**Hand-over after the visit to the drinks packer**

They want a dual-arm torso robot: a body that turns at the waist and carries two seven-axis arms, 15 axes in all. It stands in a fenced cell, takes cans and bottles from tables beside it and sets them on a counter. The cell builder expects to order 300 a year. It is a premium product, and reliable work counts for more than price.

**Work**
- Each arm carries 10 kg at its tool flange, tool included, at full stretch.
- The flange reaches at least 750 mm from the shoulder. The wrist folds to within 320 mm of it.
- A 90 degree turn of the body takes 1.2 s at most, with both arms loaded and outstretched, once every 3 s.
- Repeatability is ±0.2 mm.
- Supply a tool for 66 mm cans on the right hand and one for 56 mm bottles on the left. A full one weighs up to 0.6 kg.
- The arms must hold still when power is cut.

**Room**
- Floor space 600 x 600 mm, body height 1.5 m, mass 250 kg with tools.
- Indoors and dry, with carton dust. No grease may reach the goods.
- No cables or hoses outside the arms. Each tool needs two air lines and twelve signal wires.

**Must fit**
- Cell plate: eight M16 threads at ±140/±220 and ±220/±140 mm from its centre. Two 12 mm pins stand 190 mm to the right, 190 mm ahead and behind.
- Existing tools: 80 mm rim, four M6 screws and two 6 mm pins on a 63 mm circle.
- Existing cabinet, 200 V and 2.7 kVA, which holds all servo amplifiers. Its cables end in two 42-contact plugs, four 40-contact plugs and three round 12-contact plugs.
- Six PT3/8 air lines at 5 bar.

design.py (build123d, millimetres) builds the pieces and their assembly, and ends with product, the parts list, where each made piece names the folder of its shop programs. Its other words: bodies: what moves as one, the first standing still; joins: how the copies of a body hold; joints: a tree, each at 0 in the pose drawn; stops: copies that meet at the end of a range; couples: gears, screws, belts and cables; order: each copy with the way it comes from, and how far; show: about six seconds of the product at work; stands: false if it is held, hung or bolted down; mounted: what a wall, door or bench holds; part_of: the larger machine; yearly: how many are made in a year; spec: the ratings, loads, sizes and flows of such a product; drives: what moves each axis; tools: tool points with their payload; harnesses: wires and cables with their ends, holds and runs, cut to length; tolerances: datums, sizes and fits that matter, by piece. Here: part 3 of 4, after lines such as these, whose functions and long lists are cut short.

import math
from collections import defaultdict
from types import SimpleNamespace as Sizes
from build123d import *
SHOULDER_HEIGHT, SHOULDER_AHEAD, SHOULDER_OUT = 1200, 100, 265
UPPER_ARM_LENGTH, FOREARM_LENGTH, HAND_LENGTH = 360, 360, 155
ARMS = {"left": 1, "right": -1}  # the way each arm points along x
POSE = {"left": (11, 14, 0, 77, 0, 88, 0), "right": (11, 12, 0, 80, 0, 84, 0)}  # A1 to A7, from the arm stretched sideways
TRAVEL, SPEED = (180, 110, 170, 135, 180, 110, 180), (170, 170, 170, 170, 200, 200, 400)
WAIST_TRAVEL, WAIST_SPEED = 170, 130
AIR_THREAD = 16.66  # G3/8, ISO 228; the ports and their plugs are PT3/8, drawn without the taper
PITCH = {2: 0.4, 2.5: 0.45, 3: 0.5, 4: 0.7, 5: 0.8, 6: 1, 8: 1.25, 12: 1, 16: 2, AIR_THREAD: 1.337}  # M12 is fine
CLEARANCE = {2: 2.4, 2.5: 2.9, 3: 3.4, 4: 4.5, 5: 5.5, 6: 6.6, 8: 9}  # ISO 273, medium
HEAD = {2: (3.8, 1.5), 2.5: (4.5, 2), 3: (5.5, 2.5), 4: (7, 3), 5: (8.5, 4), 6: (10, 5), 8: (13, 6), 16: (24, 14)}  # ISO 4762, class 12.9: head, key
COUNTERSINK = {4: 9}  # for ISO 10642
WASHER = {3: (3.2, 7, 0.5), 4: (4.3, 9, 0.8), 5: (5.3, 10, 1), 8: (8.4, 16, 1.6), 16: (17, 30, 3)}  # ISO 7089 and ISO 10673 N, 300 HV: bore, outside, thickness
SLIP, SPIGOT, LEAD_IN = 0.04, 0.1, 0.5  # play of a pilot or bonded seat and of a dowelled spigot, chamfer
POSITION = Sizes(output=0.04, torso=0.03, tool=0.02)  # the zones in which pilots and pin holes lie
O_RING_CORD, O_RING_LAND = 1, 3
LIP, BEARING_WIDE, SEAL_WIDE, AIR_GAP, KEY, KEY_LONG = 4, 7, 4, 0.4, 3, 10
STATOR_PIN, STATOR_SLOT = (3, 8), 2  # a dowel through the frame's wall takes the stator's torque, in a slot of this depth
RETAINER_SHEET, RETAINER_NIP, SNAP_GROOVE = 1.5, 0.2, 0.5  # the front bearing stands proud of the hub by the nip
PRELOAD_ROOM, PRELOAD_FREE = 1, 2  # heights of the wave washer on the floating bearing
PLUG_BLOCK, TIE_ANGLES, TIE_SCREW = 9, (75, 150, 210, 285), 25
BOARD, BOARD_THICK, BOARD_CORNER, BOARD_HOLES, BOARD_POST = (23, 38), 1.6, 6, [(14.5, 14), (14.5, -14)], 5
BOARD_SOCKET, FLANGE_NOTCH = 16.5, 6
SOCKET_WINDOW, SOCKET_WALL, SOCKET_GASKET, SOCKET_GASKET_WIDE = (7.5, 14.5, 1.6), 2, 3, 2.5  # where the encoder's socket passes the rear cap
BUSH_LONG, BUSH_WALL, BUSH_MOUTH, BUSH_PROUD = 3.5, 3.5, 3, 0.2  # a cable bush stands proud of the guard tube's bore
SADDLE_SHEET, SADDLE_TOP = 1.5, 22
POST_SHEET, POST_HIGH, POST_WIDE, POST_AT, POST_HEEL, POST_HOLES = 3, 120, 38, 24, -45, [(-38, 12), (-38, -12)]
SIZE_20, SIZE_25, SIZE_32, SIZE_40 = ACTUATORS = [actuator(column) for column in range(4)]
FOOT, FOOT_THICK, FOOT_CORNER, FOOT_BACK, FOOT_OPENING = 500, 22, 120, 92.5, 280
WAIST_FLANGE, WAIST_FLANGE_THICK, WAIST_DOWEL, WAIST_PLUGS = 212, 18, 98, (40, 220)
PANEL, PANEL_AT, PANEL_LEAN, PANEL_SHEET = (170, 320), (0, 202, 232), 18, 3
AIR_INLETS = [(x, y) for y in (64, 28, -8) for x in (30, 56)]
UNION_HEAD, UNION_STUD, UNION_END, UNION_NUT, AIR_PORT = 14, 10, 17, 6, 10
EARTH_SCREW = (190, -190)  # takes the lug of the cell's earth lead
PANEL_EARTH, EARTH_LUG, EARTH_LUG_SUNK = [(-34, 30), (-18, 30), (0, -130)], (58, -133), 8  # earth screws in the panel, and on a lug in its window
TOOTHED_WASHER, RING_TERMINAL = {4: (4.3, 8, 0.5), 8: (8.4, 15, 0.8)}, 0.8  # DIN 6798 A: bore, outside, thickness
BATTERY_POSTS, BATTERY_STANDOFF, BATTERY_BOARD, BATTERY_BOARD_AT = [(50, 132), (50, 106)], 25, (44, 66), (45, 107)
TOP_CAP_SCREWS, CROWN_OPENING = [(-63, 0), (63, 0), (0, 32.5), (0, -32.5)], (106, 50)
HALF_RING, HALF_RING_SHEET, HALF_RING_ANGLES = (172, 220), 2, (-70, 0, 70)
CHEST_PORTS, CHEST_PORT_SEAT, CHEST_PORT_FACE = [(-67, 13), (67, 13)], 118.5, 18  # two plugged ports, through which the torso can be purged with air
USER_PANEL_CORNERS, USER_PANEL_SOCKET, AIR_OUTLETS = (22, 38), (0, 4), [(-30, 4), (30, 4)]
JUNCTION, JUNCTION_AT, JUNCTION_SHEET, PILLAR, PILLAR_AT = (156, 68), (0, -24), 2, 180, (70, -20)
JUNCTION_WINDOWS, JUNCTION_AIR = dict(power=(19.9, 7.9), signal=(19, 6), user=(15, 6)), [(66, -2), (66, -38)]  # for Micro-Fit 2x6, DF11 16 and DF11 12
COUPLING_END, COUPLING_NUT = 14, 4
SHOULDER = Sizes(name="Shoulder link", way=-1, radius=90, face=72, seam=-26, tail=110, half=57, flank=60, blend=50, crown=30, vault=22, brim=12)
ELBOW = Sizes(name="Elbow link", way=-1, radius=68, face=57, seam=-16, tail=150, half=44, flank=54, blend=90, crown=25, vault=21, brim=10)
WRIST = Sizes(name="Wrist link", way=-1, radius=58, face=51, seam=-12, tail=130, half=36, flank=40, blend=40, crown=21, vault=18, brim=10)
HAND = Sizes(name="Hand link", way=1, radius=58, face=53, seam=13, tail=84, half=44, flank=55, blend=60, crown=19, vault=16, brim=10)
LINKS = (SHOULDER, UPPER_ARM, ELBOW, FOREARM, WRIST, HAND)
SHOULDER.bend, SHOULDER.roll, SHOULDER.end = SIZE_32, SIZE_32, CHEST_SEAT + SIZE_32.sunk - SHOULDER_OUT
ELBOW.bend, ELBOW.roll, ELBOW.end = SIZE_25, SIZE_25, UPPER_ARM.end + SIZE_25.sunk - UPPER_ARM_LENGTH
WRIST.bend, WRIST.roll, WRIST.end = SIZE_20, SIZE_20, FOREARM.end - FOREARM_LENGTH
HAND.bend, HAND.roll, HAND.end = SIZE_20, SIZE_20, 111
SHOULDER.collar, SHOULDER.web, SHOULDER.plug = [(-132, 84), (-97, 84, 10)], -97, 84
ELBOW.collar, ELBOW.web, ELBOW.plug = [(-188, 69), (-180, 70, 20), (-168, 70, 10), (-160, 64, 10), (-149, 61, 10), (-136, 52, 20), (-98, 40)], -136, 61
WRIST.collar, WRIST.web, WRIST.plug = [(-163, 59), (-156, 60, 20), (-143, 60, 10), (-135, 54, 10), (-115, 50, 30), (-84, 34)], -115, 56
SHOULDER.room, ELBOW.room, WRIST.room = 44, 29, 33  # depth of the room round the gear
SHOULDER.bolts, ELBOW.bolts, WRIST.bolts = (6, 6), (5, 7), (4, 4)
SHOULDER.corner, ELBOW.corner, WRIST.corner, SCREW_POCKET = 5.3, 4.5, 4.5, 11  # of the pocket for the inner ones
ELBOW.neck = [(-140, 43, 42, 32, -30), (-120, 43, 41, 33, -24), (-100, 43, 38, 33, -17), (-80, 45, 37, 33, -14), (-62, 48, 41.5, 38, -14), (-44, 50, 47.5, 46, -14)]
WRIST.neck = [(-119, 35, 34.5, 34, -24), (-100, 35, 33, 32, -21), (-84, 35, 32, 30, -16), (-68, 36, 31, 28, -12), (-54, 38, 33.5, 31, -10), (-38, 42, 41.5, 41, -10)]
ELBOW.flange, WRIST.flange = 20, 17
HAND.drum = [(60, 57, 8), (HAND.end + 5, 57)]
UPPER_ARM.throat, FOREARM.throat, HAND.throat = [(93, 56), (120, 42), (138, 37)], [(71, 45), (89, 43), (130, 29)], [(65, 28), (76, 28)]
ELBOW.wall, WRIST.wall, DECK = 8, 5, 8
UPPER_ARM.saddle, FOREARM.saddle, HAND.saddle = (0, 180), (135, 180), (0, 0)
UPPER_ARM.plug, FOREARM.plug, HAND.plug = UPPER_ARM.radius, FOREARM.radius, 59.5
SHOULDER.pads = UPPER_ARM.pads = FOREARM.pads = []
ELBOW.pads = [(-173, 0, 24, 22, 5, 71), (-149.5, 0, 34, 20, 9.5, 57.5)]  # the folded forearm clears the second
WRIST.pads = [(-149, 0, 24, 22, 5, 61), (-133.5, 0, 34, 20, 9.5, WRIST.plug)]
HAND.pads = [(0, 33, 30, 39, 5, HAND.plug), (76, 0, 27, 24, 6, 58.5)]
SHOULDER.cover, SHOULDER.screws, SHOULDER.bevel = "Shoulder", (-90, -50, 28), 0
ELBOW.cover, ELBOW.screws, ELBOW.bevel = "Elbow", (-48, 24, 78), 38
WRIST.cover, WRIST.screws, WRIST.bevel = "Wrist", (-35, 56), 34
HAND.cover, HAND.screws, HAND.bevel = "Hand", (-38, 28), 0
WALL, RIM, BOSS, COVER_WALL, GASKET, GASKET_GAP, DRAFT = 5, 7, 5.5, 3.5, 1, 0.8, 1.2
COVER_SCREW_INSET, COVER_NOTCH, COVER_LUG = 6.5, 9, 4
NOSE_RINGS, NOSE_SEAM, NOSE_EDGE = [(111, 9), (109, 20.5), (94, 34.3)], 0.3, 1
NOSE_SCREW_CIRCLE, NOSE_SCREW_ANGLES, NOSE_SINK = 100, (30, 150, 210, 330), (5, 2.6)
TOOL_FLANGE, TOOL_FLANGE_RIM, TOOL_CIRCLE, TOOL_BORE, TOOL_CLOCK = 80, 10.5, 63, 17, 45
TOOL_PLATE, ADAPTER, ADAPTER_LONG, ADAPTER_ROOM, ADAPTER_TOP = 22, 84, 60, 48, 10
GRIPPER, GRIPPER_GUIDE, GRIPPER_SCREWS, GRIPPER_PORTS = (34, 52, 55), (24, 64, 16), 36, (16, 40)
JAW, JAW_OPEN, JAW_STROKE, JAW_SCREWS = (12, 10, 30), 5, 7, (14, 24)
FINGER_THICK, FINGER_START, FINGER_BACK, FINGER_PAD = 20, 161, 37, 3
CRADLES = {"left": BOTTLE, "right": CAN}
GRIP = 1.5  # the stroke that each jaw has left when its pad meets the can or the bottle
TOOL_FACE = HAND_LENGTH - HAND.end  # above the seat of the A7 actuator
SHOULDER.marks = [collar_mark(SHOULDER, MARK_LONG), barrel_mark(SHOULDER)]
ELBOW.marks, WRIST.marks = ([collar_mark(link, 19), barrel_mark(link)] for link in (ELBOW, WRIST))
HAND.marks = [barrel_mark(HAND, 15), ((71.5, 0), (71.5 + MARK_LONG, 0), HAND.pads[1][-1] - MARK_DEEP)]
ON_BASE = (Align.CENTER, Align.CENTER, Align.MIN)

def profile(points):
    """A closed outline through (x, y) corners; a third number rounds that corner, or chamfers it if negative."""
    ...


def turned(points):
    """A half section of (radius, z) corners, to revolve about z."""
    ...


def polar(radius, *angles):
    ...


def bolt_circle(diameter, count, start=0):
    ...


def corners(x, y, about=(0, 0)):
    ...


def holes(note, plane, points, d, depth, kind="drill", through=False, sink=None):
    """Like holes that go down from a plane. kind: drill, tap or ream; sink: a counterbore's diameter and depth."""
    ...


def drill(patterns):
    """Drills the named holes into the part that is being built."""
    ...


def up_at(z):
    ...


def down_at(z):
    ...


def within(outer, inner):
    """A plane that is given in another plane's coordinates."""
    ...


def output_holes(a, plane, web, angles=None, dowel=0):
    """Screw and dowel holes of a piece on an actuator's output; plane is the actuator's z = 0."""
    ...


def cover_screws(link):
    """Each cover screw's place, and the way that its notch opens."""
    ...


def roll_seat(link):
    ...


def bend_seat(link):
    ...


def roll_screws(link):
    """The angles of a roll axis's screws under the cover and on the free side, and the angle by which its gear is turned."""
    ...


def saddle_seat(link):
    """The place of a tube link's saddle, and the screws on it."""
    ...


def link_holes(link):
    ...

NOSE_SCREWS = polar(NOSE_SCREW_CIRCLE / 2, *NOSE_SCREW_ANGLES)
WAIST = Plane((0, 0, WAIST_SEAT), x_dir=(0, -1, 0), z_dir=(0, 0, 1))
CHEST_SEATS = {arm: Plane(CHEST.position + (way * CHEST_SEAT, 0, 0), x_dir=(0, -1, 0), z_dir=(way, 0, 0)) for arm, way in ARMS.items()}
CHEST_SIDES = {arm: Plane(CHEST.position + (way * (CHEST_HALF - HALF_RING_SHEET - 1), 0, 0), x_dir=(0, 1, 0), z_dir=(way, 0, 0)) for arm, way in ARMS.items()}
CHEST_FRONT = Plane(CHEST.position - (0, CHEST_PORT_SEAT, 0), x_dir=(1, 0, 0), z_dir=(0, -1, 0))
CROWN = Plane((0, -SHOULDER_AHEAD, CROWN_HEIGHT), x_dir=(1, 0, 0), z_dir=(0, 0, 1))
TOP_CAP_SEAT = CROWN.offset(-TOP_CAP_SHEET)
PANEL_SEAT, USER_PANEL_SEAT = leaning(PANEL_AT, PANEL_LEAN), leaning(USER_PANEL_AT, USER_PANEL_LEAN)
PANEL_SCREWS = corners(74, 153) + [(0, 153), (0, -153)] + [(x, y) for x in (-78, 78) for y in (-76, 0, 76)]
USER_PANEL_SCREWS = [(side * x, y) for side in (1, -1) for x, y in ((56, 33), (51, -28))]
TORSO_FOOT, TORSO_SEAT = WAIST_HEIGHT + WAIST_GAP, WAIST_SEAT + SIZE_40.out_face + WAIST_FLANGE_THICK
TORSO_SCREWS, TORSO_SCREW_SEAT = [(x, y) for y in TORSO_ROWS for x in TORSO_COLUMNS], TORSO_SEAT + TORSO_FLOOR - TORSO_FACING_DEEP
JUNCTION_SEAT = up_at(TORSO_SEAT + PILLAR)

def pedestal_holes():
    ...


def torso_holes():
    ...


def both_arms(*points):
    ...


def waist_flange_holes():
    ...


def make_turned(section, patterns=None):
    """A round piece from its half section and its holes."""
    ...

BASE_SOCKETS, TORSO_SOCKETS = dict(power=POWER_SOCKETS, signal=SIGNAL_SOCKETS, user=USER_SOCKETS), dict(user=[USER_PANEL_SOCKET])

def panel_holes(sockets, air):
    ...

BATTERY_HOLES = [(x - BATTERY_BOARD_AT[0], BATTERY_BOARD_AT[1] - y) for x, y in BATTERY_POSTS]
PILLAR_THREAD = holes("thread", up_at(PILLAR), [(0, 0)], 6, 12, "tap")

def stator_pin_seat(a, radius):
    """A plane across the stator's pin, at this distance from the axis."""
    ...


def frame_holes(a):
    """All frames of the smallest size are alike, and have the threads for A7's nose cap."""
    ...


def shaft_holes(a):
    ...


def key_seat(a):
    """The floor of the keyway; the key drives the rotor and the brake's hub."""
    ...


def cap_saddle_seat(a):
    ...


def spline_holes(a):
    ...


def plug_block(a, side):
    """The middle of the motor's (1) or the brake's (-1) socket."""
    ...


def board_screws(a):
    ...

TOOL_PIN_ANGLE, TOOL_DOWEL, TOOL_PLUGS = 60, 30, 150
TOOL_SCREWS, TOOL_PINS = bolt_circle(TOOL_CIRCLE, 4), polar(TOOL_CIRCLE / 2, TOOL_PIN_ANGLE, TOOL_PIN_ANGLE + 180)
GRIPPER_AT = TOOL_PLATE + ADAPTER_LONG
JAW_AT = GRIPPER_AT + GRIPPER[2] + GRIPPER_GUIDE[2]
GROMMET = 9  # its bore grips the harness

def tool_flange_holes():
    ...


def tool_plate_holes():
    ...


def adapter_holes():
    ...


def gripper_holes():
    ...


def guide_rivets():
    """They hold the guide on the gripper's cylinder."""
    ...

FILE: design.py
def make_gripper_guide():
    """Each jaw's foot runs in a closed T-slot."""
    with BuildPart() as part:
        Box(*GRIPPER_GUIDE, align=ON_BASE)
        with Locations(*[(0, side * (10.5 + JAW_STROKE / 2), 4) for side in (1, -1)]):
            Box(JAW[0] + 6.1, 20 + JAW_STROKE, 6.1, align=ON_BASE, mode=Mode.SUBTRACT)
            Box(JAW[0] + 0.1, 20 + JAW_STROKE, GRIPPER_GUIDE[2], align=ON_BASE, mode=Mode.SUBTRACT)
        with Locations((0, 0, -GRIPPER[2])):
            add(guide_rivets(), mode=Mode.SUBTRACT)
    return part.part


def jaw_holes():
    return dict(finger=holes("finger screws", Plane((0, JAW[1], 0), x_dir=(0, 0, 1), z_dir=(0, 1, 0)), [(z, 0) for z in JAW_SCREWS], 5, JAW[1] - 0.5, "tap", through=True))


def make_jaw():
    heel, foot = FINGER_START - JAW_AT, 4.05 - GRIPPER_GUIDE[2]
    with BuildPart() as part:
        extrude(Plane.YZ * profile([(0.5, foot), (20.5, foot), (20.5, 0.5), (26, 0.5), (26, heel), (JAW[1], heel), (JAW[1], JAW[2]), (0.5, JAW[2])]), JAW[0] / 2, both=True)
        with Locations((0, 10.5, foot)):
            Box(JAW[0] + 6, 20, 6, align=ON_BASE)
        drill(jaw_holes())
    return part.part


def make_fitting():
    return make_turned([(1, -4), (2.5, -4), (2.5, 0), (4.5, 0), (4.5, 12), (3, 12), (3, 13), (5, 13), (5, 15), (2, 15), (2, 4), (1, 4)])


def finger_outline(held):
    """x from the flange's face, y from the middle of the shut gripper."""
    cradle, waist = held.d / 2 + FINGER_PAD, held.waist[1]
    with BuildSketch() as sketch:
        add(profile([(FINGER_START, JAW[1]), (JAW_AT + JAW[2] + 6, JAW[1], 5.5), (JAW_AT + JAW[2] + 6, 0.5), (held.at, 0.5), (held.at, waist),
                     (*held.waist, 30), (held.heel, FINGER_BACK, 20), (FINGER_START, FINGER_BACK)]))
        with Locations((held.at, -GRIP)):
            Circle(cradle + held.wall)
            Circle(cradle, mode=Mode.SUBTRACT)
        (x, y), = polar(2 * cradle, held.tip)
        add(profile([(0, 0.5), (held.at, 0.5), (held.at + x, y), (0, y)]), mode=Mode.INTERSECT)
        fillet(sketch.vertices().filter_by_position(Axis.Y, waist - 0.01, waist + 0.01).sort_by(Axis.X)[-1], held.blend)
        fillet(sketch.vertices().sort_by(Axis.X)[-1], held.wall - 3)
    return sketch.sketch.face()


def finger_holes():
    back = Plane((JAW_AT, FINGER_BACK, 0), x_dir=(1, 0, 0), z_dir=(0, 1, 0))
    return dict(screws=holes("screw holes", back, [(x, 0) for x in JAW_SCREWS], CLEARANCE[5], FINGER_BACK - JAW[1], through=True, sink=(9, 15)))


def make_finger(held):
    with BuildPart() as part:
        extrude(finger_outline(held), FINGER_THICK / 2, both=True)
        drill(finger_holes())
    return part.part


def make_finger_pad(held):
    with BuildPart() as part:
        revolve(turned(corners(FINGER_PAD / 2, FINGER_THICK / 2, ((held.d + FINGER_PAD) / 2, 0))), revolution_arc=held.pad[1] - held.pad[0])
    return part.part


# ================================================================ fasteners
def make_screw(d, length, button=False):
    """ISO 4762, or ISO 7380 with a button head."""
    head, high, key = (1.9 * d, 0.55 * d, HEAD[d][1] * 0.8) if button else (HEAD[d][0], d, HEAD[d][1])
    crown = [(head / 2, 0.15 * high), (0.43 * head, 0.6 * high), (0.26 * head, high)] if button else [(head / 2, high)]
    with BuildPart() as part:
        revolve(turned([(0, -length), (d / 2, -length), (d / 2, 0), (head / 2, 0), *crown, (0, high)]))
        with BuildSketch(up_at(high)):
            RegularPolygon(key / 2, 6, major_radius=False)
        extrude(amount=-0.55 * high, mode=Mode.SUBTRACT)
    return part.part


def make_countersunk_screw(d, length):
    """ISO 10642; its origin is the top of its head."""
    with BuildPart() as part:
        revolve(turned([(0, -length), (d / 2, -length), (d / 2, (d - COUNTERSINK[d]) / 2), (COUNTERSINK[d] / 2, 0), (0, 0)]))
        with BuildSketch():
            RegularPolygon(0.31 * d, 6, major_radius=False)
        extrude(amount=-0.4 * d, mode=Mode.SUBTRACT)
    return part.part


def make_washer_screw(d, length):
    """ISO 10644: the hardened washer is captive under the head; both are one solid"""
    _, outside, thick = WASHER[d]
    with BuildPart() as part:
        Cylinder(outside / 2, thick, align=ON_BASE)
        add(Pos(0, 0, thick) * make_screw(d, length))
    return part.part


def make_dowel(d, length):
    return make_turned([(0, 0), (d / 2 + 0.005, 0, -0.3), (d / 2 + 0.005, length, -0.3), (0, length)])  # ISO 2338 m6


def make_diamond_pin(d, length):
    """Its shank is set in retaining compound. A pilot or a round dowel centres the piece, so the head is relieved toward that, and sets only the angle"""
    shank, head, long = d / 2 - 0.015, d / 2 - 0.01, length / 2  # e7 and f7
    with BuildPart() as part:
        revolve(turned([(0, -long), (head, -long, -LEAD_IN), (head, 0), (shank, 0), (shank, long, -0.3), (0, long)]))
        with BuildSketch():
            Circle(d)
            Polygon((0.7 * head, 0), (0, 1.4 * head), (-0.7 * head, 0), (0, -1.4 * head), mode=Mode.SUBTRACT)
        extrude(amount=-long, mode=Mode.SUBTRACT)
    return part.part


# ================================================================ parts list
WHITE, BLUE = "#ecebe2 paint", "#165298 paint"
PIECES, TOLERANCES, PLACES, BODIES = {}, {}, defaultdict(list), defaultdict(list)
ORDER, JOINS, JOINTS, COUPLES, DRIVES, TOOLS, STOPS = [], [], [], [], [], [], []
FITTED = {}  # each axis's actuator: its sizes, its seat and its copies


def xyz(vector):
    return [round(c, 4) for c in vector]


def at(plane, *point):
    return xyz(plane.from_local_coords(point))


def along(plane, x, y, z):
    return xyz(plane.x_dir * x + plane.y_dir * y + plane.z_dir * z)


def threads(*patterns):
    return [{"male": False, "d": h.d, "pitch": PITCH[h.d], "from": at(h.plane, x, y, 0), "to": at(h.plane, x, y, -h.depth)} for h in patterns for x, y in h.points]


def stud(d, top, tip):
    return [{"male": True, "d": d, "pitch": PITCH[d], "from": [0, 0, top], "to": [0, 0, tip]}]


def made(name, material, finish, **more):
    PIECES[name] = {"folder": name.lower().replace(" ", "_"), "material": material, "finish": finish, **more}


def bought(name, what, material="steel", finish="steel", **more):
    PIECES[name] = {"bought": what, "material": material, "finish": finish, **more}


def hold_holes(name, pins, zone):
    features = TOLERANCES.setdefault(name, {"features": []})["features"]
    features.extend({"at": at(pins.plane, x, y, -2), "size": "H7", "position": zone} for x, y in pins.points)


def hold_pin_hole(name, pin, pilot, rise):
    """An output's pin hole is held to the face that it is reamed in, and to the pilot. pilot: its diameter; rise: a height on it over that face."""
    on_face, on_pilot = at(pin.plane, 0, pilot / 2 - 0.5, 0), at(pin.plane, 0, pilot / 2, rise)
    hold_holes(name, pin, POSITION.output)
    TOLERANCES[name]["datums"] = [on_face, on_pilot]
    TOLERANCES[name]["features"].append({"at": on_pilot, "position": POSITION.output})


def list_reducer(a, tag, ratio):
    unit = f"strain wave reducer {a.series}, size {a.size}, {ratio} to 1, with crossed-roller bearing; hollow plug and dowel hole to order"
    bought(f"Flexspline {tag}", unit, finish=WHITE, grams=a.reducer_grams[0])
    bought(f"Circular spline {tag}", unit, grams=a.reducer_grams[1], threads=threads(spline_holes(a)["output"]))
    bought(f"Wave generator {tag}", unit, grams=a.reducer_grams[2])
    hold_pin_hole(f"Circular spline {tag}", spline_holes(a)["dowel"], a.output - SLIP, -1)  # the reducer's maker grinds the pilot, and reams the hole to it


def list_actuator(a):
    n = a.size
    made(f"Actuator frame {n}", "aluminium 6061-T6", WHITE)
    made(f"Hollow shaft {n}", "alloy steel 42CrMo4", "steel")
    made(f"Rear cap {n}", "aluminium 6061-T6", "aluminium")
    made(f"Guard tube {n}", "stainless steel 303", "stainless steel")
    made(f"Bearing retainer {n}", "stainless steel 304", "stainless steel")
    made(f"Cable bush {n}", "PA6", "white plastic")
    if a.saddle:
        made(f"Cable saddle {n}", "galvanised steel DX51D", "zinc steel")
    list_reducer(a, n, a.ratio)
    motor, brake = f"frameless AC servo motor 200 V {a.watts} W 3000 rpm, {a.stator} mm", f"spring-applied brake 24 V 8 W {a.brake_torque} N m, {a.stator} mm"
    bought(f"Stator {n}", motor, finish="copper", grams=a.motor_grams[0])
    bought(f"Rotor {n}", motor, finish="blackened steel", grams=a.motor_grams[1])
    bought(f"Brake {n}", brake, finish="zinc steel", grams=a.brake_grams[0], threads=threads(board_screws(a)))
    bought(f"Brake disc {n}", brake, finish="blackened steel", grams=a.brake_grams[1])
    bought(f"Brake hub {n}", brake, grams=a.brake_grams[2])
    for ring in ("inner", "outer"):
        bought(f"Bearing {ring} ring {n}", f"ball bearing {a.bearing_name} ZZ C3, {a.shaft} x {a.bearing} x {BEARING_WIDE}")
    bought(f"Wave washer {n}", f"wave washer for a {a.bearing} mm bearing, {a.spring[0]} thick, {a.spring[1]} waves, {PRELOAD_FREE} high when free, {a.spring[2]} N at {PRELOAD_ROOM}",
           "spring steel", "blackened steel", flexible=True)
    if a.snap:
        bought(f"Snap ring {n}", f"snap ring for shafts WR {a.shaft}, a circlip without lugs", "spring steel", "blackened steel", flexible=True)
    bought(f"Dust seal {n}", f"radial lip seal G {a.disc_hub} x {a.dust_seal} x {SEAL_WIDE}, springless, with a greased lip", "rubber FKM", "black rubber")
    bought(f"Oil seal {n}", f"radial lip seal G {a.shaft} x {a.seal} x {SEAL_WIDE}", "rubber FKM", "black rubber")
    for name, inside in (("O-ring", a.flexspline), ("Brim O-ring", a.brim)):
        bought(f"{name} {n}", f"ORING {inside + O_RING_LAND}x{O_RING_CORD}", "rubber NBR", "black rubber")
    bought(f"Circlip {n}", f"circlip DIN 471 {a.shaft} x {a.circlip[0]}", "spring steel", "blackened steel", flexible=True)
    bought(f"Diamond pin {a.screw}x{a.dowel}", f"diamond locating pin {a.screw} x {a.dowel}, hardened, shank e7, head f7")
    bought(f"Code disc {n}", f"reflective absolute code disc {a.disc:g} mm on a ground hub, with a magnet ring for the turn counter", "stainless steel", "chrome")


made("Pedestal", "cast iron", WHITE)
made("Torso", "aluminium A356", WHITE)
hold_holes("Torso", torso_holes()["waist_dowel"], POSITION.torso)
made("Waist flange", "steel C45", "blackened steel")
hold_holes("Waist flange", waist_flange_holes()["dowel"], POSITION.torso)
hold_pin_hole("Waist flange", output_holes(SIZE_40, Plane.XY, SIZE_40.web)["output_dowel"], SIZE_40.output, 0.5)
made("Top cap", "aluminium 5052-H32", WHITE)
made("Half ring", "aluminium 5052-H32", WHITE)
made("Base panel", "mild steel S235", WHITE)
made("Panel gasket", "rubber NBR", "black rubber")
made("User panel", "mild steel S235", WHITE)
made("Harness post", "galvanised steel DX51D", "zinc steel")
made("Junction plate", "galvanised steel DX51D", "zinc steel")
made("Encoder board", "FR4", "green plastic")
made("Socket gasket", "foam", "black rubber")
made("Battery board", "FR4", "green plastic")
made("Nose cap", "aluminium 6061-T6", WHITE)
made("Tool flange", "steel C45", "brass")
hold_pin_hole("Tool flange", tool_flange_holes()["output_dowel"], SIZE_20.output, 0.5)
hold_holes("Tool flange", tool_flange_holes()["pins"], POSITION.tool)
made("Tool plate", "aluminium 6061-T6", "gold anodised")
hold_holes("Tool plate", tool_plate_holes()["pins"], POSITION.tool)
made("Gripper adapter", "aluminium 6061-T6", "aluminium")
for held in CRADLES.values():
    made(held.name, "aluminium 6061-T6", WHITE)
    made(f"{held.name} pad", "rubber NBR", "black rubber")
for link in LINKS:
    made(link.name, "aluminium A356", WHITE)
    hold_pin_hole(link.name, link_holes(link)["output_dowel"], (link.roll if link.way < 0 else link.bend).output, 0.5)
    made(f"{link.cover} cover", "aluminium A356", BLUE)
    made(f"{link.cover} gasket", "rubber NBR", "black rubber")
for size in ACTUATORS:
    list_actuator(size)
FAST, FAST_RATIO, FAST_TORQUE = "20 fast", 50, (24, 39)  # the gear of A7; its amplifier limits the current to the gear's repeated peak
list_reducer(SIZE_20, FAST, FAST_RATIO)
bought("Key", f"parallel key DIN 6885 A {KEY} x {KEY} x {KEY_LONG}")
for kind, what in dict(Power="heavy-duty panel connector, 42 contacts and earth, 250 V 10 A", Signal="heavy-duty panel connector, 40 contacts, 250 V 7.5 A", User="round panel connector LF10WBRB, 12 contacts").items():
    bought(f"{kind} socket", what, "zinc", "zinc steel")
    bought(f"{kind} insert", what, "PC", "black plastic")
bought("Air union", "bulkhead union G3/8, PT3/8 port to 4 mm hose", "brass", "nickel", threads=stud(AIR_THREAD, 0, -UNION_STUD) + threads(holes("port", up_at(UNION_HEAD), [(0, 0)], AIR_THREAD, AIR_PORT)))
bought("Union nut", "lock nut G3/8", "brass", "nickel", threads=threads(holes("thread", up_at(0), [(0, 0)], AIR_THREAD, UNION_NUT)))
bought("Air plug", "taper pipe plug PT3/8, coated with sealant", "brass", "nickel", threads=stud(AIR_THREAD, 1, 2 - AIR_PORT))
bought("Spacer", f"hexagon spacer M3 x {BATTERY_STANDOFF}", "brass", "nickel", threads=threads(holes("thread", down_at(0), [(0, 0)], 3, BATTERY_STANDOFF)))
bought("Pillar", f"hexagon pillar M6 x {PILLAR}, male and female", finish="zinc steel", threads=stud(6, 0, -8) + threads(PILLAR_THREAD))
bought("Hose coupling", "bulkhead push-in coupling M12 x 1 for 4 mm hose", "brass", "nickel", threads=stud(12, 0, -COUPLING_END))
bought("Coupling nut", "lock nut M12 x 1", "brass", "nickel", threads=threads(holes("thread", down_at(0), [(0, 0)], 12, COUPLING_NUT)))
for size in TOOTHED_WASHER:
    bought(f"Toothed washer M{size}", f"serrated washer DIN 6798 A {TOOTHED_WASHER[size][0]}", "spring steel", "zinc steel")  # drawn without its teeth
bought("Grommet", f"split cable grommet {TOOL_BORE} x {GROMMET}", "rubber NBR", "black rubber")
bought("Tool socket", "M12 panel socket, 12 contacts, with its leads", "PA6", "black plastic", threads=stud(12, 0, -9))
GRIPPER_UNIT = "pneumatic parallel gripper with a 25 mm cylinder, 14 mm stroke, 65 N at 5 bar"
bought("Gripper", GRIPPER_UNIT, "aluminium", "aluminium", grams=230, threads=threads(*gripper_holes().values()))
bought("Gripper guide", GRIPPER_UNIT, finish="blackened steel", grams=110)
bought("Gripper jaw", GRIPPER_UNIT, finish="nickel", grams=45, threads=threads(jaw_holes()["finger"]))
bought("Air fitting", "push-in fitting M5 to 4 mm hose", "brass", "black plastic", threads=stud(5, 0, -4))
bought("Floor screw", "socket head screw M16 into the cell's base plate, drawn down to that plate", finish="blackened steel", hosted=True, threads=stud(16, -5, -FOOT_THICK - 3))  # M16 x 50, of which 25 are drawn
PIECES["Washer M16"] = {"bought": "ISO7089 M16"}
PIECES["Painted countersunk screw M4x10"] = {"bought": "ISO10642 M4x10", "finish": WHITE}


# ================================================================ placing, in the order of assembly
def put(piece, body, *places):
    """Places copies of a piece on a body, and gives their names."""
    names = []
    for place in places:
        PLACES[piece].append(place.location if isinstance(place, Plane) else place)
        names.append(f"{piece}-{len(PLACES[piece])}")
    BODIES[body] += names
    return names


def step(steps, names, way, travel):
    steps.append({"put": names, "from": xyz(way), "travel": travel})
    return names


def group(steps, name, inner, way, travel):
    steps.append({"group": name, "steps": inner})
    step(steps, [f"@{name}"], way, travel)

def screws(steps, body, plane, points, d, length, button=False, painted=False, washer=False, way_in=()):
    """Screws, set with thread locker, whose heads or washers bear on a plane; those on the outside of the links are painted with them. way_in: further moves out of a hollow."""
    kind, finish = "washer screw" if washer else "button screw" if button else "screw", WHITE if painted else "blackened steel"
    piece = f"{'painted ' * painted}{kind}".capitalize() + f" M{d}x{length}"
    if washer:
        bought(piece, f"socket head screw M{d}x{length}, class 12.9, with captive washer ISO 10644", finish=finish, threads=stud(d, 0, WASHER[d][2] - length))
    else:
        PIECES[piece] = {"bought": f"{'ISO7380' if button else 'ISO4762'} M{d}x{length}", "finish": finish}
    names = put(piece, body, *(plane.location * Pos(x, y) for x, y in points))
    if way_in:
        steps.append({"put": names, "path": [xyz(move) for move in (plane.z_dir * (length + 0.5), *way_in)]})
    else:
        step(steps, names, plane.z_dir, length + 5)
    return names


def earth_screws(steps, plane, points, d, length, lug=RING_TERMINAL):
    """Each clamps a ring terminal on a toothed washer, which bites through the paint."""
    washers = step(steps, put(f"Toothed washer M{d}", "base", *(plane.location * Pos(*spot) for spot in points)), plane.z_dir, 30)
    screws(steps, "base", plane.offset(TOOTHED_WASHER[d][2] + lug), points, d, length)
    return washers


def dowels(steps, body, plane, points, d, length, pressed_in):
    """Dowels that stand half their length out of a plane."""
    PIECES[f"Dowel {d}x{length}"] = {"bought": f"ISO2338 {d}x{length}"}
    names = step(steps, put(f"Dowel {d}x{length}", body, *(plane.location * Pos(x, y, -length / 2) for x, y in points)), plane.z_dir, length)
    JOINS.extend([name, pressed_in, "press"] for name in names)


def build_actuator(axis, a, seat, turned_seat, on, moves, tag):
    """One actuator on the bench. seat is its z = 0, and turned_seat that plane as the output has turned it."""
    n, rotor, steps, out = a.size, f"{axis} rotor", [], seat.z_dir

    def fit(way, z=0, into=steps, **pieces):
        return step(into, [put(f"{piece.replace('_', ' ')} {n}", body, seat.offset(z))[0] for piece, body in pieces.items()], out * way, 90)

    frame, = fit(1, Actuator_frame=on)
    pin_seat = within(seat, stator_pin_seat(a, a.stator / 2 - STATOR_SLOT + STATOR_PIN[1] / 2))
    dowels(steps, on, pin_seat, [(0, 0)], *STATOR_PIN, frame)  # the casting's bore shuts it in
    stator, = fit(-1, Stator=on)  # into the frame at 170 C, before seal and bearings
    seal, = fit(1, a.seal_floor, Oil_seal=on)
    shaft_steps = []
    front = fit(1, a.snap_face, into=shaft_steps, Bearing_inner_ring=rotor, Bearing_outer_ring=on)  # locates the shaft both ways; the rear one floats
    fit(1, a.hub_front, into=shaft_steps, Bearing_retainer=on)
    shaft, = fit(1, into=shaft_steps, Hollow_shaft=rotor)
    if a.snap:
        snap_ring, = fit(-1, a.snap_face - a.snap[0], into=shaft_steps, Snap_ring=rotor)
    else:
        snap_ring, = fit(-1, a.snap_face - a.circlip[0], into=shaft_steps, Circlip=rotor)
    group(steps, f"{axis} shaft", shaft_steps, out, 110)
    screws(steps, on, seat.offset(a.hub_front + RETAINER_SHEET), frame_holes(a)["retainer"].points, a.retainer_screw, 6)
    fit(-1, a.hub_back + BEARING_WIDE, Wave_washer=on)
    rear = fit(-1, a.hub_back, Bearing_inner_ring=rotor, Bearing_outer_ring=on)
    key, = put("Key", rotor, within(seat, key_seat(a)))
    steps.append({"put": [key], "path": [xyz(seat.x_dir * KEY), xyz(out * -60)]})
    magnets, = fit(-1, Rotor=rotor)  # rotor and key are set in retaining compound, so that reversing torque finds no play
    brake, *_ = fit(-1, Brake=on, Brake_disc=rotor, Brake_hub=rotor)
    circlip, = fit(-1, a.clip_face - a.circlip[0], Circlip=rotor)
    dust_seal, = fit(-1, a.brake_back, Dust_seal=on)
    disc, = fit(-1, Code_disc=rotor)
    board, = step(steps, put("Encoder board", on, seat.location * Pos(a.board_at, 0, a.board_back)), -out, 20)
    screws(steps, on, within(seat, down_at(a.board_back)), board_screws(a).points, 2.5, 6, button=True)
    cap_steps, gasket_at = [], Pos(a.board_at + BOARD_SOCKET, 0, (a.cap_floor + a.board_back - SOCKET_GASKET) / 2)
    cap, = step(cap_steps, put(f"Rear cap {n}", on, seat), out, 20)
    guard, = step(cap_steps, put(f"Guard tube {n}", on, seat), out, 20)
    bush, = step(cap_steps, put(f"Cable bush {n}", on, within(seat, down_at(a.back + BUSH_LONG))), -out, 20)
    gasket, = step(cap_steps, put("Socket gasket", on, seat.location * gasket_at), out, 20)
    group(steps, f"{axis} cap", cap_steps, -out, 130)
    ties = polar(a.tie_radius, *TIE_ANGLES)
    holder = None
    if axis.endswith(("A1", "A2", "A4")):
        holder, = step(steps, put(f"Cable saddle {n}", on, within(seat, cap_saddle_seat(a))), -out, 10)
        screws(steps, on, within(seat, down_at(a.back - SADDLE_SHEET)), ties[1:3], a.tie, TIE_SCREW)
        screws(steps, on, within(seat, down_at(a.back)), ties[::3], a.tie, TIE_SCREW)
    else:
        screws(steps, on, within(seat, down_at(a.back)), ties, a.tie, TIE_SCREW)
    if axis == "waist":
        holder, = step(steps, put("Harness post", on, within(seat, down_at(a.back))), -out, 10)
        screws(steps, on, within(seat, down_at(a.back - POST_SHEET)), POST_HOLES, 4, 8)
    step(steps, put(f"Brim O-ring {n}", on, seat.offset(a.gear_face + 0.39)), out, 40)
    _, spline, wave = step(steps, put(f"Flexspline {tag}", on, seat) + put(f"Circular spline {tag}", moves, turned_seat) + put(f"Wave generator {tag}", rotor, seat), out, 40)
    screws(steps, on, seat.offset(a.gear_face + a.ring), bolt_circle(a.ring_circle, 12), a.screw, a.ring_screw)
    screws(steps, rotor, seat.offset(a.wave_face + 2.5), shaft_holes(a)["wave"].points, 3, 6)
    step(steps, put(f"O-ring {n}", moves, turned_seat.offset(a.out_face - 0.39)), out, 10)
    JOINS.extend([part, seat_of_it, "press"] for part, seat_of_it in ((seal, frame), (front[0], shaft), (rear[0], shaft), (stator, frame), (dust_seal, brake)))
    JOINS.extend([ring, shaft, "snap"] for ring in (snap_ring, circlip))
    JOINS.extend([part, seat_of_it, "glue"] for part, seat_of_it in ((magnets, shaft), (key, shaft), (disc, shaft), (guard, cap), (bush, guard), (gasket, cap)))
    FITTED[axis] = Sizes(sizes=a, seat=seat, on=on, stator=stator, magnets=magnets, brake=brake, board=board, holder=holder, wave=wave, spline=spline)
    return steps


def fit_axis(axis, a, seat, turned_seat, housing, on, moves, way, travel, speed, fast=False):
    """Screws an actuator into its housing, and declares its joint, gear and drive."""
    ratio, (rated, peak) = (FAST_RATIO, FAST_TORQUE) if fast else (a.ratio, (a.rated, a.peak))
    dowels(ORDER, on, seat, polar(a.flange_circle / 2, 0), a.screw, a.dowel, housing)
    group(ORDER, f"{axis} actuator", build_actuator(axis, a, seat.offset(a.sunk), turned_seat, on, moves, FAST if fast else a.size), seat.z_dir, 260 if a is SIZE_40 else 120)
    screws(ORDER, on, seat.offset(a.sunk + a.screw_face), bolt_circle(a.flange_circle, 12, 15), a.screw, a.flange_screw, way_in=[seat.z_dir * 30, (0, 0, 200)] * fast)
    unit, hinge = FITTED[axis], {"type": "hinge", "on": on, "at": xyz(seat.origin), "axis": [round(c, 7) for c in way]}
    JOINTS.extend([{"name": axis, "moves": moves, "range": travel, **hinge}, {"name": f"{axis} rotor", "moves": f"{axis} rotor", **hinge}])
    COUPLES.append({"follows": f"{axis} rotor", "drive": axis, "ratio": ratio + 1, "between": [unit.wave, unit.spline], "unit": True})  # the flexspline stands still
    DRIVES.append({"joint": axis, "by": [unit.stator, unit.magnets], "rated": rated, "peak": peak, "speed": speed, "brake": True})


def fit_on_output(piece, body, place, a, turned_seat, clock=0, bush_way=((15, 0),)):
    """A piece that goes onto an actuator's output, with its diamond pin, oil seal and cable bush put into it on the bench.
    clock: the angle of the pin; bush_way: moves along the axis and toward the cover."""
    steps = []
    name, = step(steps, put(piece, body, place), turned_seat.z_dir, 50)
    pin, = step(steps, put(f"Diamond pin {a.screw}x{a.dowel}", body, turned_seat.location * Rot(0, 0, clock) * Pos(a.output_circle / 2, 0, a.out_face)), -turned_seat.z_dir, 50)
    seal, = step(steps, put(f"Oil seal {a.size}", body, within(turned_seat, down_at(a.out_face + SEAL_WIDE + 1))), -turned_seat.z_dir, 50)
    JOINS.extend([[seal, name, "press"], [pin, name, "glue"]])
    if bush_way:
        bush, = put(f"Cable bush {a.size}", body, turned_seat.offset(a.bush_floor))
        steps.append({"put": [bush], "path": [along(turned_seat, up, 0, out) for out, up in bush_way]})
        JOINS.append([bush, name, "glue"])
    return name, steps


def fit_panel(piece, body, seat, sockets, air):
    """A panel with its connectors and air unions. The last two unions belong to the torso's spare lines, and are plugged."""
    steps, face = [], seat.offset(PANEL_SHEET)
    panel = Sizes(steps=steps, face=face, name=step(steps, put(piece, body, seat), seat.z_dir, 20)[0], sockets=defaultdict(list))
    for kind, spots in sockets.items():
        for spot in spots:
            place = face.location * Pos(*spot)
            panel.sockets[kind].append((spot, *step(steps, put(f"{kind.title()} socket", body, place) + put(f"{kind.title()} insert", body, place), seat.z_dir, 30)))
    screws(steps, body, face.offset(3), panel_holes(sockets, air)["sockets"].points, 3, 6)
    panel.unions = list(zip(air, step(steps, put("Air union", body, *(face.location * Pos(*spot) for spot in air)), seat.z_dir, 40)))
    step(steps, put("Union nut", body, *(seat.location * Pos(*spot) for spot in air)), -seat.z_dir, 30)
    step(steps, put("Air plug", body, *(face.location * Pos(*spot, UNION_HEAD) for spot in air[-2:])), seat.z_dir, 20)
    return panel


def fit_body():
    """Pedestal, waist and torso."""
    a, up = SIZE_40, Vector(0, 0, 1)
    pedestal, = step(ORDER, put("Pedestal", "base", Location()), up, 100)
    spots = [(x, y + FOOT_BACK) for x, y in pedestal_holes()["bolts"].points]
    step(ORDER, put("Washer M16", "base", *(Pos(x, y, FOOT_THICK) for x, y in spots)), up, 30)
    step(ORDER, put("Floor screw", "base", *(Pos(x, y, FOOT_THICK + 3) for x, y in spots)), up, 30)
    earth = Plane((EARTH_SCREW[0], FOOT_BACK - EARTH_SCREW[1], FOOT_THICK))
    earth_screws(ORDER, earth, [(0, 0)], 8, 16, lug=0)
    JOINS.append([*step(ORDER, put("Panel gasket", "base", PANEL_SEAT.offset((GASKET_GAP - GASKET) / 2)), PANEL_SEAT.z_dir, 60), pedestal, "glue"])
    fit_axis("waist", a, WAIST, WAIST, pedestal, "base", "torso", up, [-WAIST_TRAVEL, WAIST_TRAVEL], WAIST_SPEED)
    flange, steps = fit_on_output("Waist flange", "torso", WAIST, a, WAIST)
    top, pattern = WAIST.offset(a.out_face + WAIST_FLANGE_THICK), waist_flange_holes()
    dowels(steps, "torso", top, pattern["dowel"].points, 6, 12, flange)
    screws(steps, "torso", top, pattern["grease"].points, a.plug, 8)
    group(ORDER, "waist flange", steps, up, 50)
    screws(ORDER, "torso", top.offset(-pattern["output"].sink[1]), pattern["output"].points, a.screw, a.roll_screw)
    step(ORDER, put("Harness post", "torso", top), up, 10)
    screws(ORDER, "torso", top.offset(POST_SHEET), POST_HOLES, 4, 8)
    step(ORDER, put("Pillar", "torso", *(Pos(x, y, TORSO_SEAT) for x, y in both_arms(PILLAR_AT))), up, 20)
    steps, face, spots = [], JUNCTION_SEAT.offset(JUNCTION_SHEET), both_arms(*JUNCTION_AIR)
    step(steps, put("Junction plate", "torso", JUNCTION_SEAT), up, 20)
    step(steps, put("Hose coupling", "torso", *(face.location * Pos(*spot) for spot in spots)), up, 30)
    step(steps, put("Coupling nut", "torso", *(JUNCTION_SEAT.location * Pos(*spot, -COUPLING_NUT) for spot in spots)), -up, 30)
    group(ORDER, "junction", steps, up, 30)
    screws(ORDER, "torso", face, both_arms(PILLAR_AT), 6, 12)
    step(ORDER, put("Torso", "torso", Location()), up, PILLAR + 50)
    screws(ORDER, "torso", up_at(TORSO_SCREW_SEAT), TORSO_SCREWS, 8, 35, washer=True)


def arm_frames(arm):
    """The planes of an arm's six links, and of its tool with y upward."""
    way, turn, frames = ARMS[arm], POSE[arm], []
    place = Plane((way * SHOULDER_OUT, -SHOULDER_AHEAD, SHOULDER_HEIGHT), x_dir=(way, 0, 0), z_dir=(0, -1, 0)).location
    for k, length in enumerate((UPPER_ARM_LENGTH, FOREARM_LENGTH, HAND_LENGTH)):
        frames.append(place * Rot(way * turn[2 * k], 0, 0))
        frames.append(frames[-1] * Rot(0, 0, (-1) ** k * way * turn[2 * k + 1]) * Rot(180, 0, 0))
        place = frames[-1] * Pos(length, 0, 0)
    frames.append(place * Rot(way * turn[6], 0, 0) * Plane((0, 0, 0), x_dir=(0, 0, -way), z_dir=(1, 0, 0)).location)
    return [Plane(frame) for frame in frames]


FRAMES = {arm: arm_frames(arm) for arm in ARMS}
SADDLES, HANDS = {}, {}


def travel_left(arm, k):
    return [-TRAVEL[k] - POSE[arm][k], TRAVEL[k] - POSE[arm][k]]


def fit_arm(arm):
    """From the chest outward: actuator, link, actuator, link."""
    housing, on = "Torso-1", "torso"
    bush_ways = {0: [(4, 0), (11.5, 5), (0, 110)], 2: [(6, 0), (50, 25), (0, 80)], 4: [(11, 0), (0, 80)]}
    for k, link in enumerate(LINKS):
        frame, axis = FRAMES[arm][k], f"{arm} A{k + 1}"
        body, seat_in = f"{arm} {link.name.lower()}", bend_seat if k % 2 else roll_seat
        seat = within(FRAMES[arm][k - 1], seat_in(LINKS[k - 1])) if k else CHEST_SEATS[arm]
        way = seat.z_dir * ARMS[arm] * (-1 if k in (1, 5) else 1)
        a, turned_seat = link.bend if k % 2 else link.roll, within(frame, seat_in(link))
        inner, outer, clock = ([], [], 0) if k % 2 else roll_screws(link)
        fit_axis(axis, a, seat, Plane(turned_seat.location * Rot(0, 0, clock)), housing, on, body, way, travel_left(arm, k), SPEED[k])
        if link is SHOULDER:
            side = CHEST_SIDES[arm]
            step(ORDER, put("Half ring", on, side, side.location * Rot(0, 0, 180)), side.z_dir, 30)
            screws(ORDER, on, side.offset(HALF_RING_SHEET), torso_holes()[f"{arm} rings"].points, 3, 8, button=True, painted=True)
        housing, steps = fit_on_output(link.name, body, frame, a, turned_seat, clock, bush_ways.get(k, [(30, 0)]))
        for h in link_holes(link).values():
            if h.sink:  # grease plugs
                screws(steps, body, within(frame, h.plane).offset(-h.sink[1]), h.points, h.d, 8, button=True, painted=True)
        group(ORDER, body, steps, seat.z_dir, 50)
        if k % 2:
            screws(ORDER, body, turned_seat.offset(a.web), spline_holes(a)["output"].points, a.screw, 20 if a is SIZE_32 else 16)
            plane, spots = saddle_seat(link)
            SADDLES[axis], = step(ORDER, put(f"Cable saddle {a.size}", body, within(frame, plane)), frame.z_dir, 30)
            screws(ORDER, body, within(frame, plane).offset(SADDLE_SHEET), spots, a.tie, 8)
        else:
            # a ball-end driver reaches the inner ones through the cover's window, before the next actuator goes in
            some, web = 1 if link is WRIST else len(inner) // 2, turned_seat.offset(link.web - link.end)
            rows = ((inner[:some], -8, 80), (inner[some:-some], 0, 80), (inner[-some:], 8, 80), (outer, 0, -80))
            for angles, aside, up in (row for row in rows if row[0]):
                tunnel = [frame.x_dir * 50 + frame.y_dir * aside] * (link is ELBOW and up > 0)
                screws(ORDER, body, web, polar(a.output_circle / 2, *angles), a.screw, a.roll_screw, painted=up < 0, washer=True, way_in=[*tunnel, frame.y_dir * aside + frame.z_dir * up])
        on = body
    return housing, on


def fit_tool(arm, housing, on):
    """The last axis, tool flange, adapters, gripper and fingers."""
    body, tool, seat = f"{arm} tool", FRAMES[arm][6], within(FRAMES[arm][5], roll_seat(HAND))
    flange = Plane(tool.location * Pos(0, 0, -TOOL_FACE) * Rot(0, 0, TOOL_CLOCK))
    fit_axis(f"{arm} A7", SIZE_20, seat, Plane(flange.location * Rot(0, 0, TOOL_DOWEL)), housing, on, body, seat.z_dir * ARMS[arm], travel_left(arm, 6), SPEED[6], fast=True)
    out, face, held = tool.z_dir, flange.offset(TOOL_FACE), CRADLES[arm]
    step(ORDER, put("Nose cap", on, seat), out, 50)
    screws(ORDER, on, seat.offset(NOSE_RINGS[1][1] - NOSE_SINK[1]), NOSE_SCREWS, 2.5, 6, painted=True, way_in=[out * 30, (0, 0, 200)])
    name, steps = fit_on_output("Tool flange", body, flange, SIZE_20, flange, TOOL_DOWEL, bush_way=())  # the harness leaves it straight
    for h in (tool_flange_holes()[f"plug {side}"] for side in (1, -1)):
        screws(steps, body, within(flange, h.plane).offset(-h.sink[1]), h.points, h.d, 6)
    dowels(steps, body, face, TOOL_PINS[:1], 6, 12, name)
    diamond, = step(steps, put("Diamond pin 6x12", body, face.location * Pos(*TOOL_PINS[1]) * Rot(0, 0, TOOL_PIN_ANGLE) * Rot(180, 0, 0)), out, 12)
    JOINS.append([diamond, name, "glue"])
    group(ORDER, f"{arm} flange", steps, out, 30)
    screws(ORDER, body, face.offset(-3.5), tool_flange_holes()["output"].points, 3, 16, way_in=[out * 30, (0, 0, 200)])
    plate, = step(ORDER, put("Tool plate", body, face), out, 30)
    grommet, = step(ORDER, put("Grommet", body, tool.offset(TOOL_PLATE + 2)), out, 30)
    steps, base, mount = [], tool.offset(GRIPPER_AT), tool.offset(TOOL_PLATE)
    jaws = {f"{arm} {side} jaw": Plane(tool.location * Rot(0, 0, turn) * Pos(0, JAW_OPEN)) for side, turn in (("upper", 0), ("lower", 180))}
    cylinder, guide, *sliders = step(steps, put("Gripper", body, base) + put("Gripper guide", body, base.offset(GRIPPER[2]))
                                    + [put("Gripper jaw", jaw, plane.offset(JAW_AT))[0] for jaw, plane in jaws.items()], out, 30)
    step(steps, put("Gripper adapter", body, mount), -out, 30)
    screws(steps, body, within(base, down_at(-ADAPTER_TOP)), gripper_holes()["screws"].points, 5, 20)
    mouth, ports = within(mount, adapter_holes()["socket"].plane).offset(-2), within(base, gripper_holes()["ports"].plane)
    socket, = step(steps, put("Tool socket", body, mouth), mouth.z_dir, 20)
    fittings = step(steps, put("Air fitting", body, *(ports.location * Pos(z, 0) for z in GRIPPER_PORTS)), ports.z_dir, 30)
    for (jaw, plane), slider in zip(jaws.items(), sliders):
        flat = within(plane, Plane((0, 0, 0), x_dir=(0, 0, 1), z_dir=(-1, 0, 0)))
        finger, = step(steps, put(held.name, jaw, flat), plane.y_dir, 30)
        screws(steps, jaw, within(flat, finger_holes()["screws"].plane).offset(-15), finger_holes()["screws"].points, 5, 20)
        pad, = step(steps, put(f"{held.name} pad", jaw, flat.location * Pos(held.at, -GRIP) * Rot(0, 0, held.pad[0])), flat.z_dir, 30)
        JOINS.append([pad, finger, "glue"])
        JOINTS.append({"name": jaw, "type": "slide", "on": body, "moves": jaw, "at": at(plane, 0, 0, JAW_AT), "axis": [round(c, 7) for c in plane.y_dir], "range": [-JAW_OPEN, JAW_STROKE - JAW_OPEN]})
        STOPS.extend({"joint": jaw, "at": end, "between": [slider, guide]} for end in JOINTS[-1]["range"])
        # 65 N at 5 bar and 90 at 7. One piston moves both jaws alike, by levers inside the gripper; each is listed as driven
        DRIVES.append({"joint": jaw, "by": [cylinder, slider], "rated": 65, "peak": 90, "speed": 100, "brake": False})
    group(ORDER, f"{arm} gripper", steps, out, 30)
    screws(ORDER, body, face.offset(GRIPPER_AT - 11), TOOL_SCREWS, 6, 80, way_in=[out * 230, (0, 0, 200)])
    JOINS.append([grommet, plate, "press"])
    TOOLS.append({"on": name, "at": xyz(tool.origin), "payload_kg": 10})  # rated at the flange; a load farther out may put 31.4 N m on A5 and A6, and 19.6 on A7
    HANDS[arm] = Sizes(cylinder=cylinder, grommet=grommet, socket=socket, mouth=mouth, fittings=fittings)


def fit_panels():
    seat = PANEL_SEAT.offset(GASKET_GAP)
    base = fit_panel("Base panel", "base", seat, BASE_SOCKETS, AIR_INLETS)
    inward = Plane(seat.location * Pos(*BATTERY_BOARD_AT) * Rot(180, 0, 0))
    step(base.steps, put("Spacer", "base", *(inward.location * Pos(*spot) for spot in BATTERY_HOLES)), inward.z_dir, 20)
    screws(base.steps, "base", base.face, BATTERY_POSTS, 3, 8)
    step(base.steps, put("Battery board", "base", inward.offset(BATTERY_STANDOFF)), inward.z_dir, 20)
    screws(base.steps, "base", inward.offset(BATTERY_STANDOFF + BOARD_THICK), BATTERY_HOLES, 3, 6)
    base.lug, = earth_screws(ORDER, PANEL_SEAT.offset(-EARTH_LUG_SUNK), [EARTH_LUG], 4, 8)
    base.earths = earth_screws(base.steps, within(seat, down_at(0)), [(x, -y) for x, y in PANEL_EARTH], 4, 6)
    group(ORDER, "base panel", base.steps, PANEL_SEAT.z_dir, 90)
    screws(ORDER, "base", base.face, PANEL_SCREWS, 5, 12)
    user = fit_panel("User panel", "torso", USER_PANEL_SEAT, TORSO_SOCKETS, AIR_OUTLETS)
    group(ORDER, "user panel", user.steps, USER_PANEL_SEAT.z_dir, 40)
    screws(ORDER, "torso", user.face, USER_PANEL_SCREWS, 4, 10, button=True, painted=True)
    return base, user


def fit_covers():
    step(ORDER, put("Top cap", "torso", TOP_CAP_SEAT), CROWN.z_dir, 30)
    step(ORDER, put("Painted countersunk screw M4x10", "torso", *(CROWN.location * Pos(*spot) for spot in TOP_CAP_SCREWS)), CROWN.z_dir, 15)
    step(ORDER, put("Air plug", "torso", *(CHEST_FRONT.location * Pos(*spot, -1) for spot in CHEST_PORTS)), CHEST_FRONT.z_dir, 20)
    for k, link in enumerate(LINKS):
        spots = [spot[:2] for spot in cover_screws(link)]
        for arm in ARMS:
            body, face, steps = f"{arm} {link.name.lower()}", FRAMES[arm][k].offset(link.face), []
            cover, = step(steps, put(f"{link.cover} cover", body, face.offset(GASKET_GAP)), -face.z_dir, 40)
            gasket, = step(steps, put(f"{link.cover} gasket", body, face.offset((GASKET_GAP - GASKET) / 2)), -face.z_dir, 40)
            JOINS.append([gasket, cover, "glue"])  # on the bench, since the seats stand upright and a loose gasket would drop
            group(ORDER, f"{body} cover", steps, face.z_dir, 40)
            screws(ORDER, body, face.offset(GASKET_GAP + COVER_LUG), spots, 4, 12)


fit_body()
for side in ARMS:
    fit_tool(side, *fit_arm(side))
BASE_PANEL, UPPER_PANEL = fit_panels()
fit_covers()


# ================================================================ wiring
# The servo amplifiers, the brake outputs, the two contactors and the stop buttons are in the cabinet; a stop cuts the
# motors' supply and the brakes' supply together, and the springs close the brakes. At the base panel arrive:
#   motors    200 V three-phase, one amplifier an axis, 1.6 to 5 A    power socket 1 (left arm) and 2 (right arm); the waist at signal socket 4
#   brakes    24 V, one output an axis, 0.35 A                        the same sockets
#   encoders  5 V, 0.15 A, and an RS-485 pair an axis, in a screen    signal socket 1 (left arm), 2 (right arm) and 3 (waist)
#   backup    3.6 V, 0.1 mA from the battery board                    a screened pair to each encoder
#   earth     a core to each stator, and leads from the power sockets to the panel and the pedestal; the cell's lead goes to the screw on the foot
#   user      twelve wires of 24 V, 0.5 A, and two hoses at 5 bar     from each round socket and pair of inlets to a tool, or to the torso's panel
# Each stator earths its frame and that frame's casting, whose seats are masked from the paint. The screens are earthed in the cabinet.
# Up the pedestal, where nothing moves, each socket has one composite cable. It parts under the waist into cables that are thin enough to
# twist. In the arms each axis has two: one for the encoder, and a six-core one that parts for motor and brake at the last tie.
# The body's harness serves the waist and both A1, and ends at the junction plate. An arm's harness starts there, is led on through
# each bore as the arm is built, and ends in a plug at the tool. A roll axis's actuator is plugged in before it slides into its tube.
MOTOR_WIRE = {20: (24, 1.6), 25: (22, 2.8), 32: (20, 4.4), 40: (18, 5)}  # AWG, amps
WIRE = {28: 0.76, 26: 0.87, 24: 1, 22: 1.15, 20: 1.35, 18: 1.7}  # across the insulation
LAYS = {2: ("twisted pair", 2), 4: ("twisted quad", 2.4), 12: ("in two layers", 4.15)}  # in wires across
ENCODER_CORES = [("+5V", "red", 0.15), ("GND", "black", 0.15), ("D+", "yellow", 0), ("D-", "green", 0), ("SCREEN", "grey", 0), ("BAT", "pink", 0), ("GND", "brown", 0)]  # by pin
SCREENED = {7: (28, "three twisted pairs and a drain", 3.2), 5: (26, "star quad and a drain", 2.8), 2: (28, "twisted pair", 2.3)}  # the pair's screen joins the quad's drain
POWER_CABLE, SIGNAL_CABLE = "PTFE flex 600 V torsion robot cable", "PTFE flex screened torsion robot cable"
FORK, TRUNK_FORK = 7, 20  # from a tie to where a composite cable parts: at an actuator, and under the waist
LABEL = "a sleeve with the arm and the axis on each lead"
CONTACTS = dict(power="heavy-duty 42", signal="heavy-duty 40", user="M12 12")
INLINE = dict(power="Micro-Fit 2x6", signal="DF11 16", user="DF11 12")
TRUNK, BUNDLE, LEADS = 28, (16.5, 16.5, 15.5, 14, 13, 11.5, 10.5), 8  # room for the harness at the waist, as it reaches A1 to A7, and for the leads of A1
USER_COLOURS = ("brown", "blue", "white", "green", "pink", "yellow", "black", "grey", "red", "violet", "orange", "turquoise")
HARNESSES = []
# The grippers' valves belong to the cell: one hose opens a gripper and the other shuts it.
# free lengths; the three leads of an actuator are cut alike
CUT = {"base power 1": 265, "base power 2": 335, "base signal 1": 375, "base signal 2": 375, "base signal 3": 410, "base signal 4": 410,
       "base user 1": 220, "base user 2": 220, "base user 3": 220, "base air 1": 270, "base air 2": 270, "base air 3": 300, "base air 4": 300, "base air 5": 350, "base air 6": 350,
       "backup": 225, "up the pedestal": 230, "trunk fork": TRUNK_FORK, "fork": FORK, "through the waist": 347, "torso user 1": 165, "torso air 1": 160, "torso air 2": 160,
       "under power 1": 90, "under power 2": 95, "under power 3": 110, "under signal 1": 80, "under signal 2": 90, "under signal 3": 100, "under user 1": 85, "under air 1": 100, "under air 2": 115,
       "over power 1": 115, "over power 2": 115, "over power 3": 115, "over signal 1": 120, "over signal 2": 115, "over signal 3": 115, "over user 1": 125, "over air 1": 125, "over air 2": 115,
       "waist": 185, "A1": 160, "A2": 155, "A3": 180, "A4": 120, "A5": 256, "A6": 155, "A7": 122,
       "to A1": 235, "to A2": 378, "through A2": 222, "to A4": 347, "through A4": 272, "to A6": 366, "through A6": 230, "through A7": 415,
       "tool plug": 60, "tool socket": 90, "port 1": 145, "port 2": 185, "socket earth": 80, "pedestal earth": 150}


def harness(name, after):
    HARNESSES.append({"name": name, "after": after, "ends": {}, "holds": {}, "runs": [], "wires": [], "cables": []})
    return Sizes(**HARNESSES[-1])


def run(h, name, start, end, *points, cover=None, less=0):
    via = [start, CUT[name] - less, *points, end]
    h.runs.append({"via": via, "cover": cover} if cover else via)


def tie(h, name, piece, plane, point, way, after=None):
    h.holds[name] = {"tie": piece, "at": at(plane, *point), "along": along(plane, *way), "after": after or piece}
    return name


def fork(h, name, hold, distance, **more):
    """The place beside a tie where the wrap of a composite cable ends."""
    here, way = Vector(h.holds[hold]["at"]), Vector(h.holds[hold]["along"]).normalized()
    h.ends[name] = {"by": "strip", "at": xyz(here + way * distance), "along": xyz(way), **more}
    return name


def cable(kind, d, start, end, cores):
    """start, end: (plug, its first pin); cores: (net, colour, amps)."""
    return {"kind": f"{len(cores)}x{kind}", "d": d, "from": start[0], "to": end[0],
            "cores": [[net, str(start[1] + k), str(end[1] + k), colour, amps] for k, (net, colour, amps) in enumerate(cores)]}


def twist(gauge, start, end, cores):
    """Torsion-rated wires without a jacket."""
    lay, across = LAYS[len(cores)]
    return cable(f"AWG{gauge} {POWER_CABLE}, {lay}", round(across * WIRE[gauge], 1), start, end, cores)


def screened(start, end, cores):
    gauge, lay, d = SCREENED[len(cores)]
    return cable(f"AWG{gauge} {SIGNAL_CABLE}, {lay}", d, start, end, cores)


def laid_up(gauge, kind, parts):
    """Quads and pairs that share both their ends are numbered, and wrapped in PTFE tape as one composite cable."""
    alike = defaultdict(list)
    for part in parts:
        alike[part["from"], part["to"]].append(part)
    for (start, end), members in alike.items():
        cores, d = [core for part in members for core in part["cores"]], round(math.hypot(*(part["d"] for part in members)), 1)
        yield {"kind": f"{len(cores)}xAWG{gauge} {kind}, composite", "d": d, "from": start, "to": end, "cores": cores} if len(members) > 1 else members[0]


def bore(axis):
    """The two mouths of an actuator's guard tube."""
    unit = FITTED[axis]
    return at(unit.seat, 0, 0, unit.sizes.back + 2), at(unit.seat, 0, 0, unit.sizes.out_face + 5)

def wire_panel(h, panel, label, start):
    """The ends on a panel, and the runs that fan out to them."""
    inward = along(panel.face, 0, 0, -1)
    for kind, sockets in panel.sockets.items():
        for n, (spot, shell, insert) in enumerate(sockets, 1):
            end = f"{label} {kind} {n}"
            h.ends[end] = {"on": shell, "drawn": insert, "by": CONTACTS[kind], "at": at(panel.face, *spot, -8), "out": inward, "amps": 2 if kind == "user" else 7.5, "fitted_in_place": True, "keyed": "coding pins"}
            run(h, end, start, end, cover="braid")
    for n, (spot, union) in enumerate(panel.unions, 1):
        h.ends[f"{label} air {n}"] = {"on": union, "by": "fitting", "at": at(panel.face, *spot, -UNION_END), "out": inward}
        run(h, f"{label} air {n}", start, f"{label} air {n}")


def past(end, pins):
    return end[0], end[1] + pins


def power_parts(axis, start, motor, brake=None):
    """The motor's quad and the brake's pair of an axis; each end is (plug, its first pin)."""
    gauge, amps = MOTOR_WIRE[FITTED[axis].sizes.size]
    phases = [(f"{axis} U", "red", amps), (f"{axis} V", "white", amps), (f"{axis} W", "blue", amps), ("PE", "green-yellow", 0)]
    return [twist(gauge, start, motor, [(net, f"{colour} AWG{gauge}", load) for net, colour, load in phases]),
            twist(26, past(start, 4), brake or past(motor, 4), [(f"{axis} BK+", "orange", 0.35), (f"{axis} BK-", "grey", 0.35)])]


def wire_encoders(h, *ways):
    """The data and the backup of encoders; each way is (signal, backup, encoder)."""
    h.cables.extend(laid_up(26, SIGNAL_CABLE, [screened(signal, encoder, ENCODER_CORES[:5]) for signal, _, encoder in ways]))
    h.cables.extend(laid_up(28, SIGNAL_CABLE, [screened(backup, past(encoder, 5), ENCODER_CORES[5:]) for _, backup, encoder in ways]))


def wire_actuator(h, axis, start, source, lead, **more):
    """The three plugs of an actuator. source: power, signal, and the backup if that comes apart; lead(sizes, x, y) gives the points of a branch."""
    unit = FITTED[axis]
    a, seat = unit.sizes, unit.seat
    motor, brake, encoder = (f"{axis} {plug}" for plug in ("motor", "brake", "encoder"))
    for end, piece, plug, side in ((motor, unit.stator, "Micro-Fit 2x2", 1), (brake, unit.brake, "JST PH 2", -1)):
        h.ends[end] = {"on": piece, "by": plug, "at": at(seat, a.mouth, side * a.plug_side, plug_block(a, side).Z), "out": xyz(seat.x_dir), "row": xyz(seat.y_dir), "keyed": LABEL, **more}
    h.ends[encoder] = {"board": unit.board, "ref": "J1", "keyed": LABEL, **more}
    joint, (power, signal, *backup) = axis.split()[-1], source
    parting = fork(h, f"{axis} fork", start, -FORK if joint == "A3" else FORK, body=unit.on, **more)  # the upper arm's tie points back
    run(h, "fork", start, parting)
    for origin, end, x, y in ((parting, motor, a.mouth + 8, a.plug_side), (parting, brake, a.mouth + 3, -a.plug_side), (start, encoder, a.board_at + BOARD_SOCKET, 0)):
        run(h, joint, origin, end, *(at(seat, *p) for p in lead(a, x, y)), less=FORK * (origin == parting))
    h.cables.extend([*laid_up(26, POWER_CABLE, power_parts(axis, power, (parting, 1))), *power_parts(axis, (parting, 1), (motor, 1), (brake, 1))])
    if backup:
        wire_encoders(h, (signal, *backup, (encoder, 1)))
    else:
        h.cables.append(screened(signal, (encoder, 1), ENCODER_CORES))


def over_the_cap(a, x, y):
    """A branch that crosses the rear cap beside the bore, and turns back into its plug or down into the encoder's."""
    return [(0, y, a.back - 8), (x - 2, y, a.back - 6), (x + 7, y, a.back + 1)] if y else [(0, -24, a.back - 12), (x - 8, -14, a.back - 14)]


def from_the_cover(a, x, y):
    """A branch that comes down the tube of a roll axis and turns in to its plug."""
    return [(x + 8, 0.8 * y, a.back - 2)] if y else []
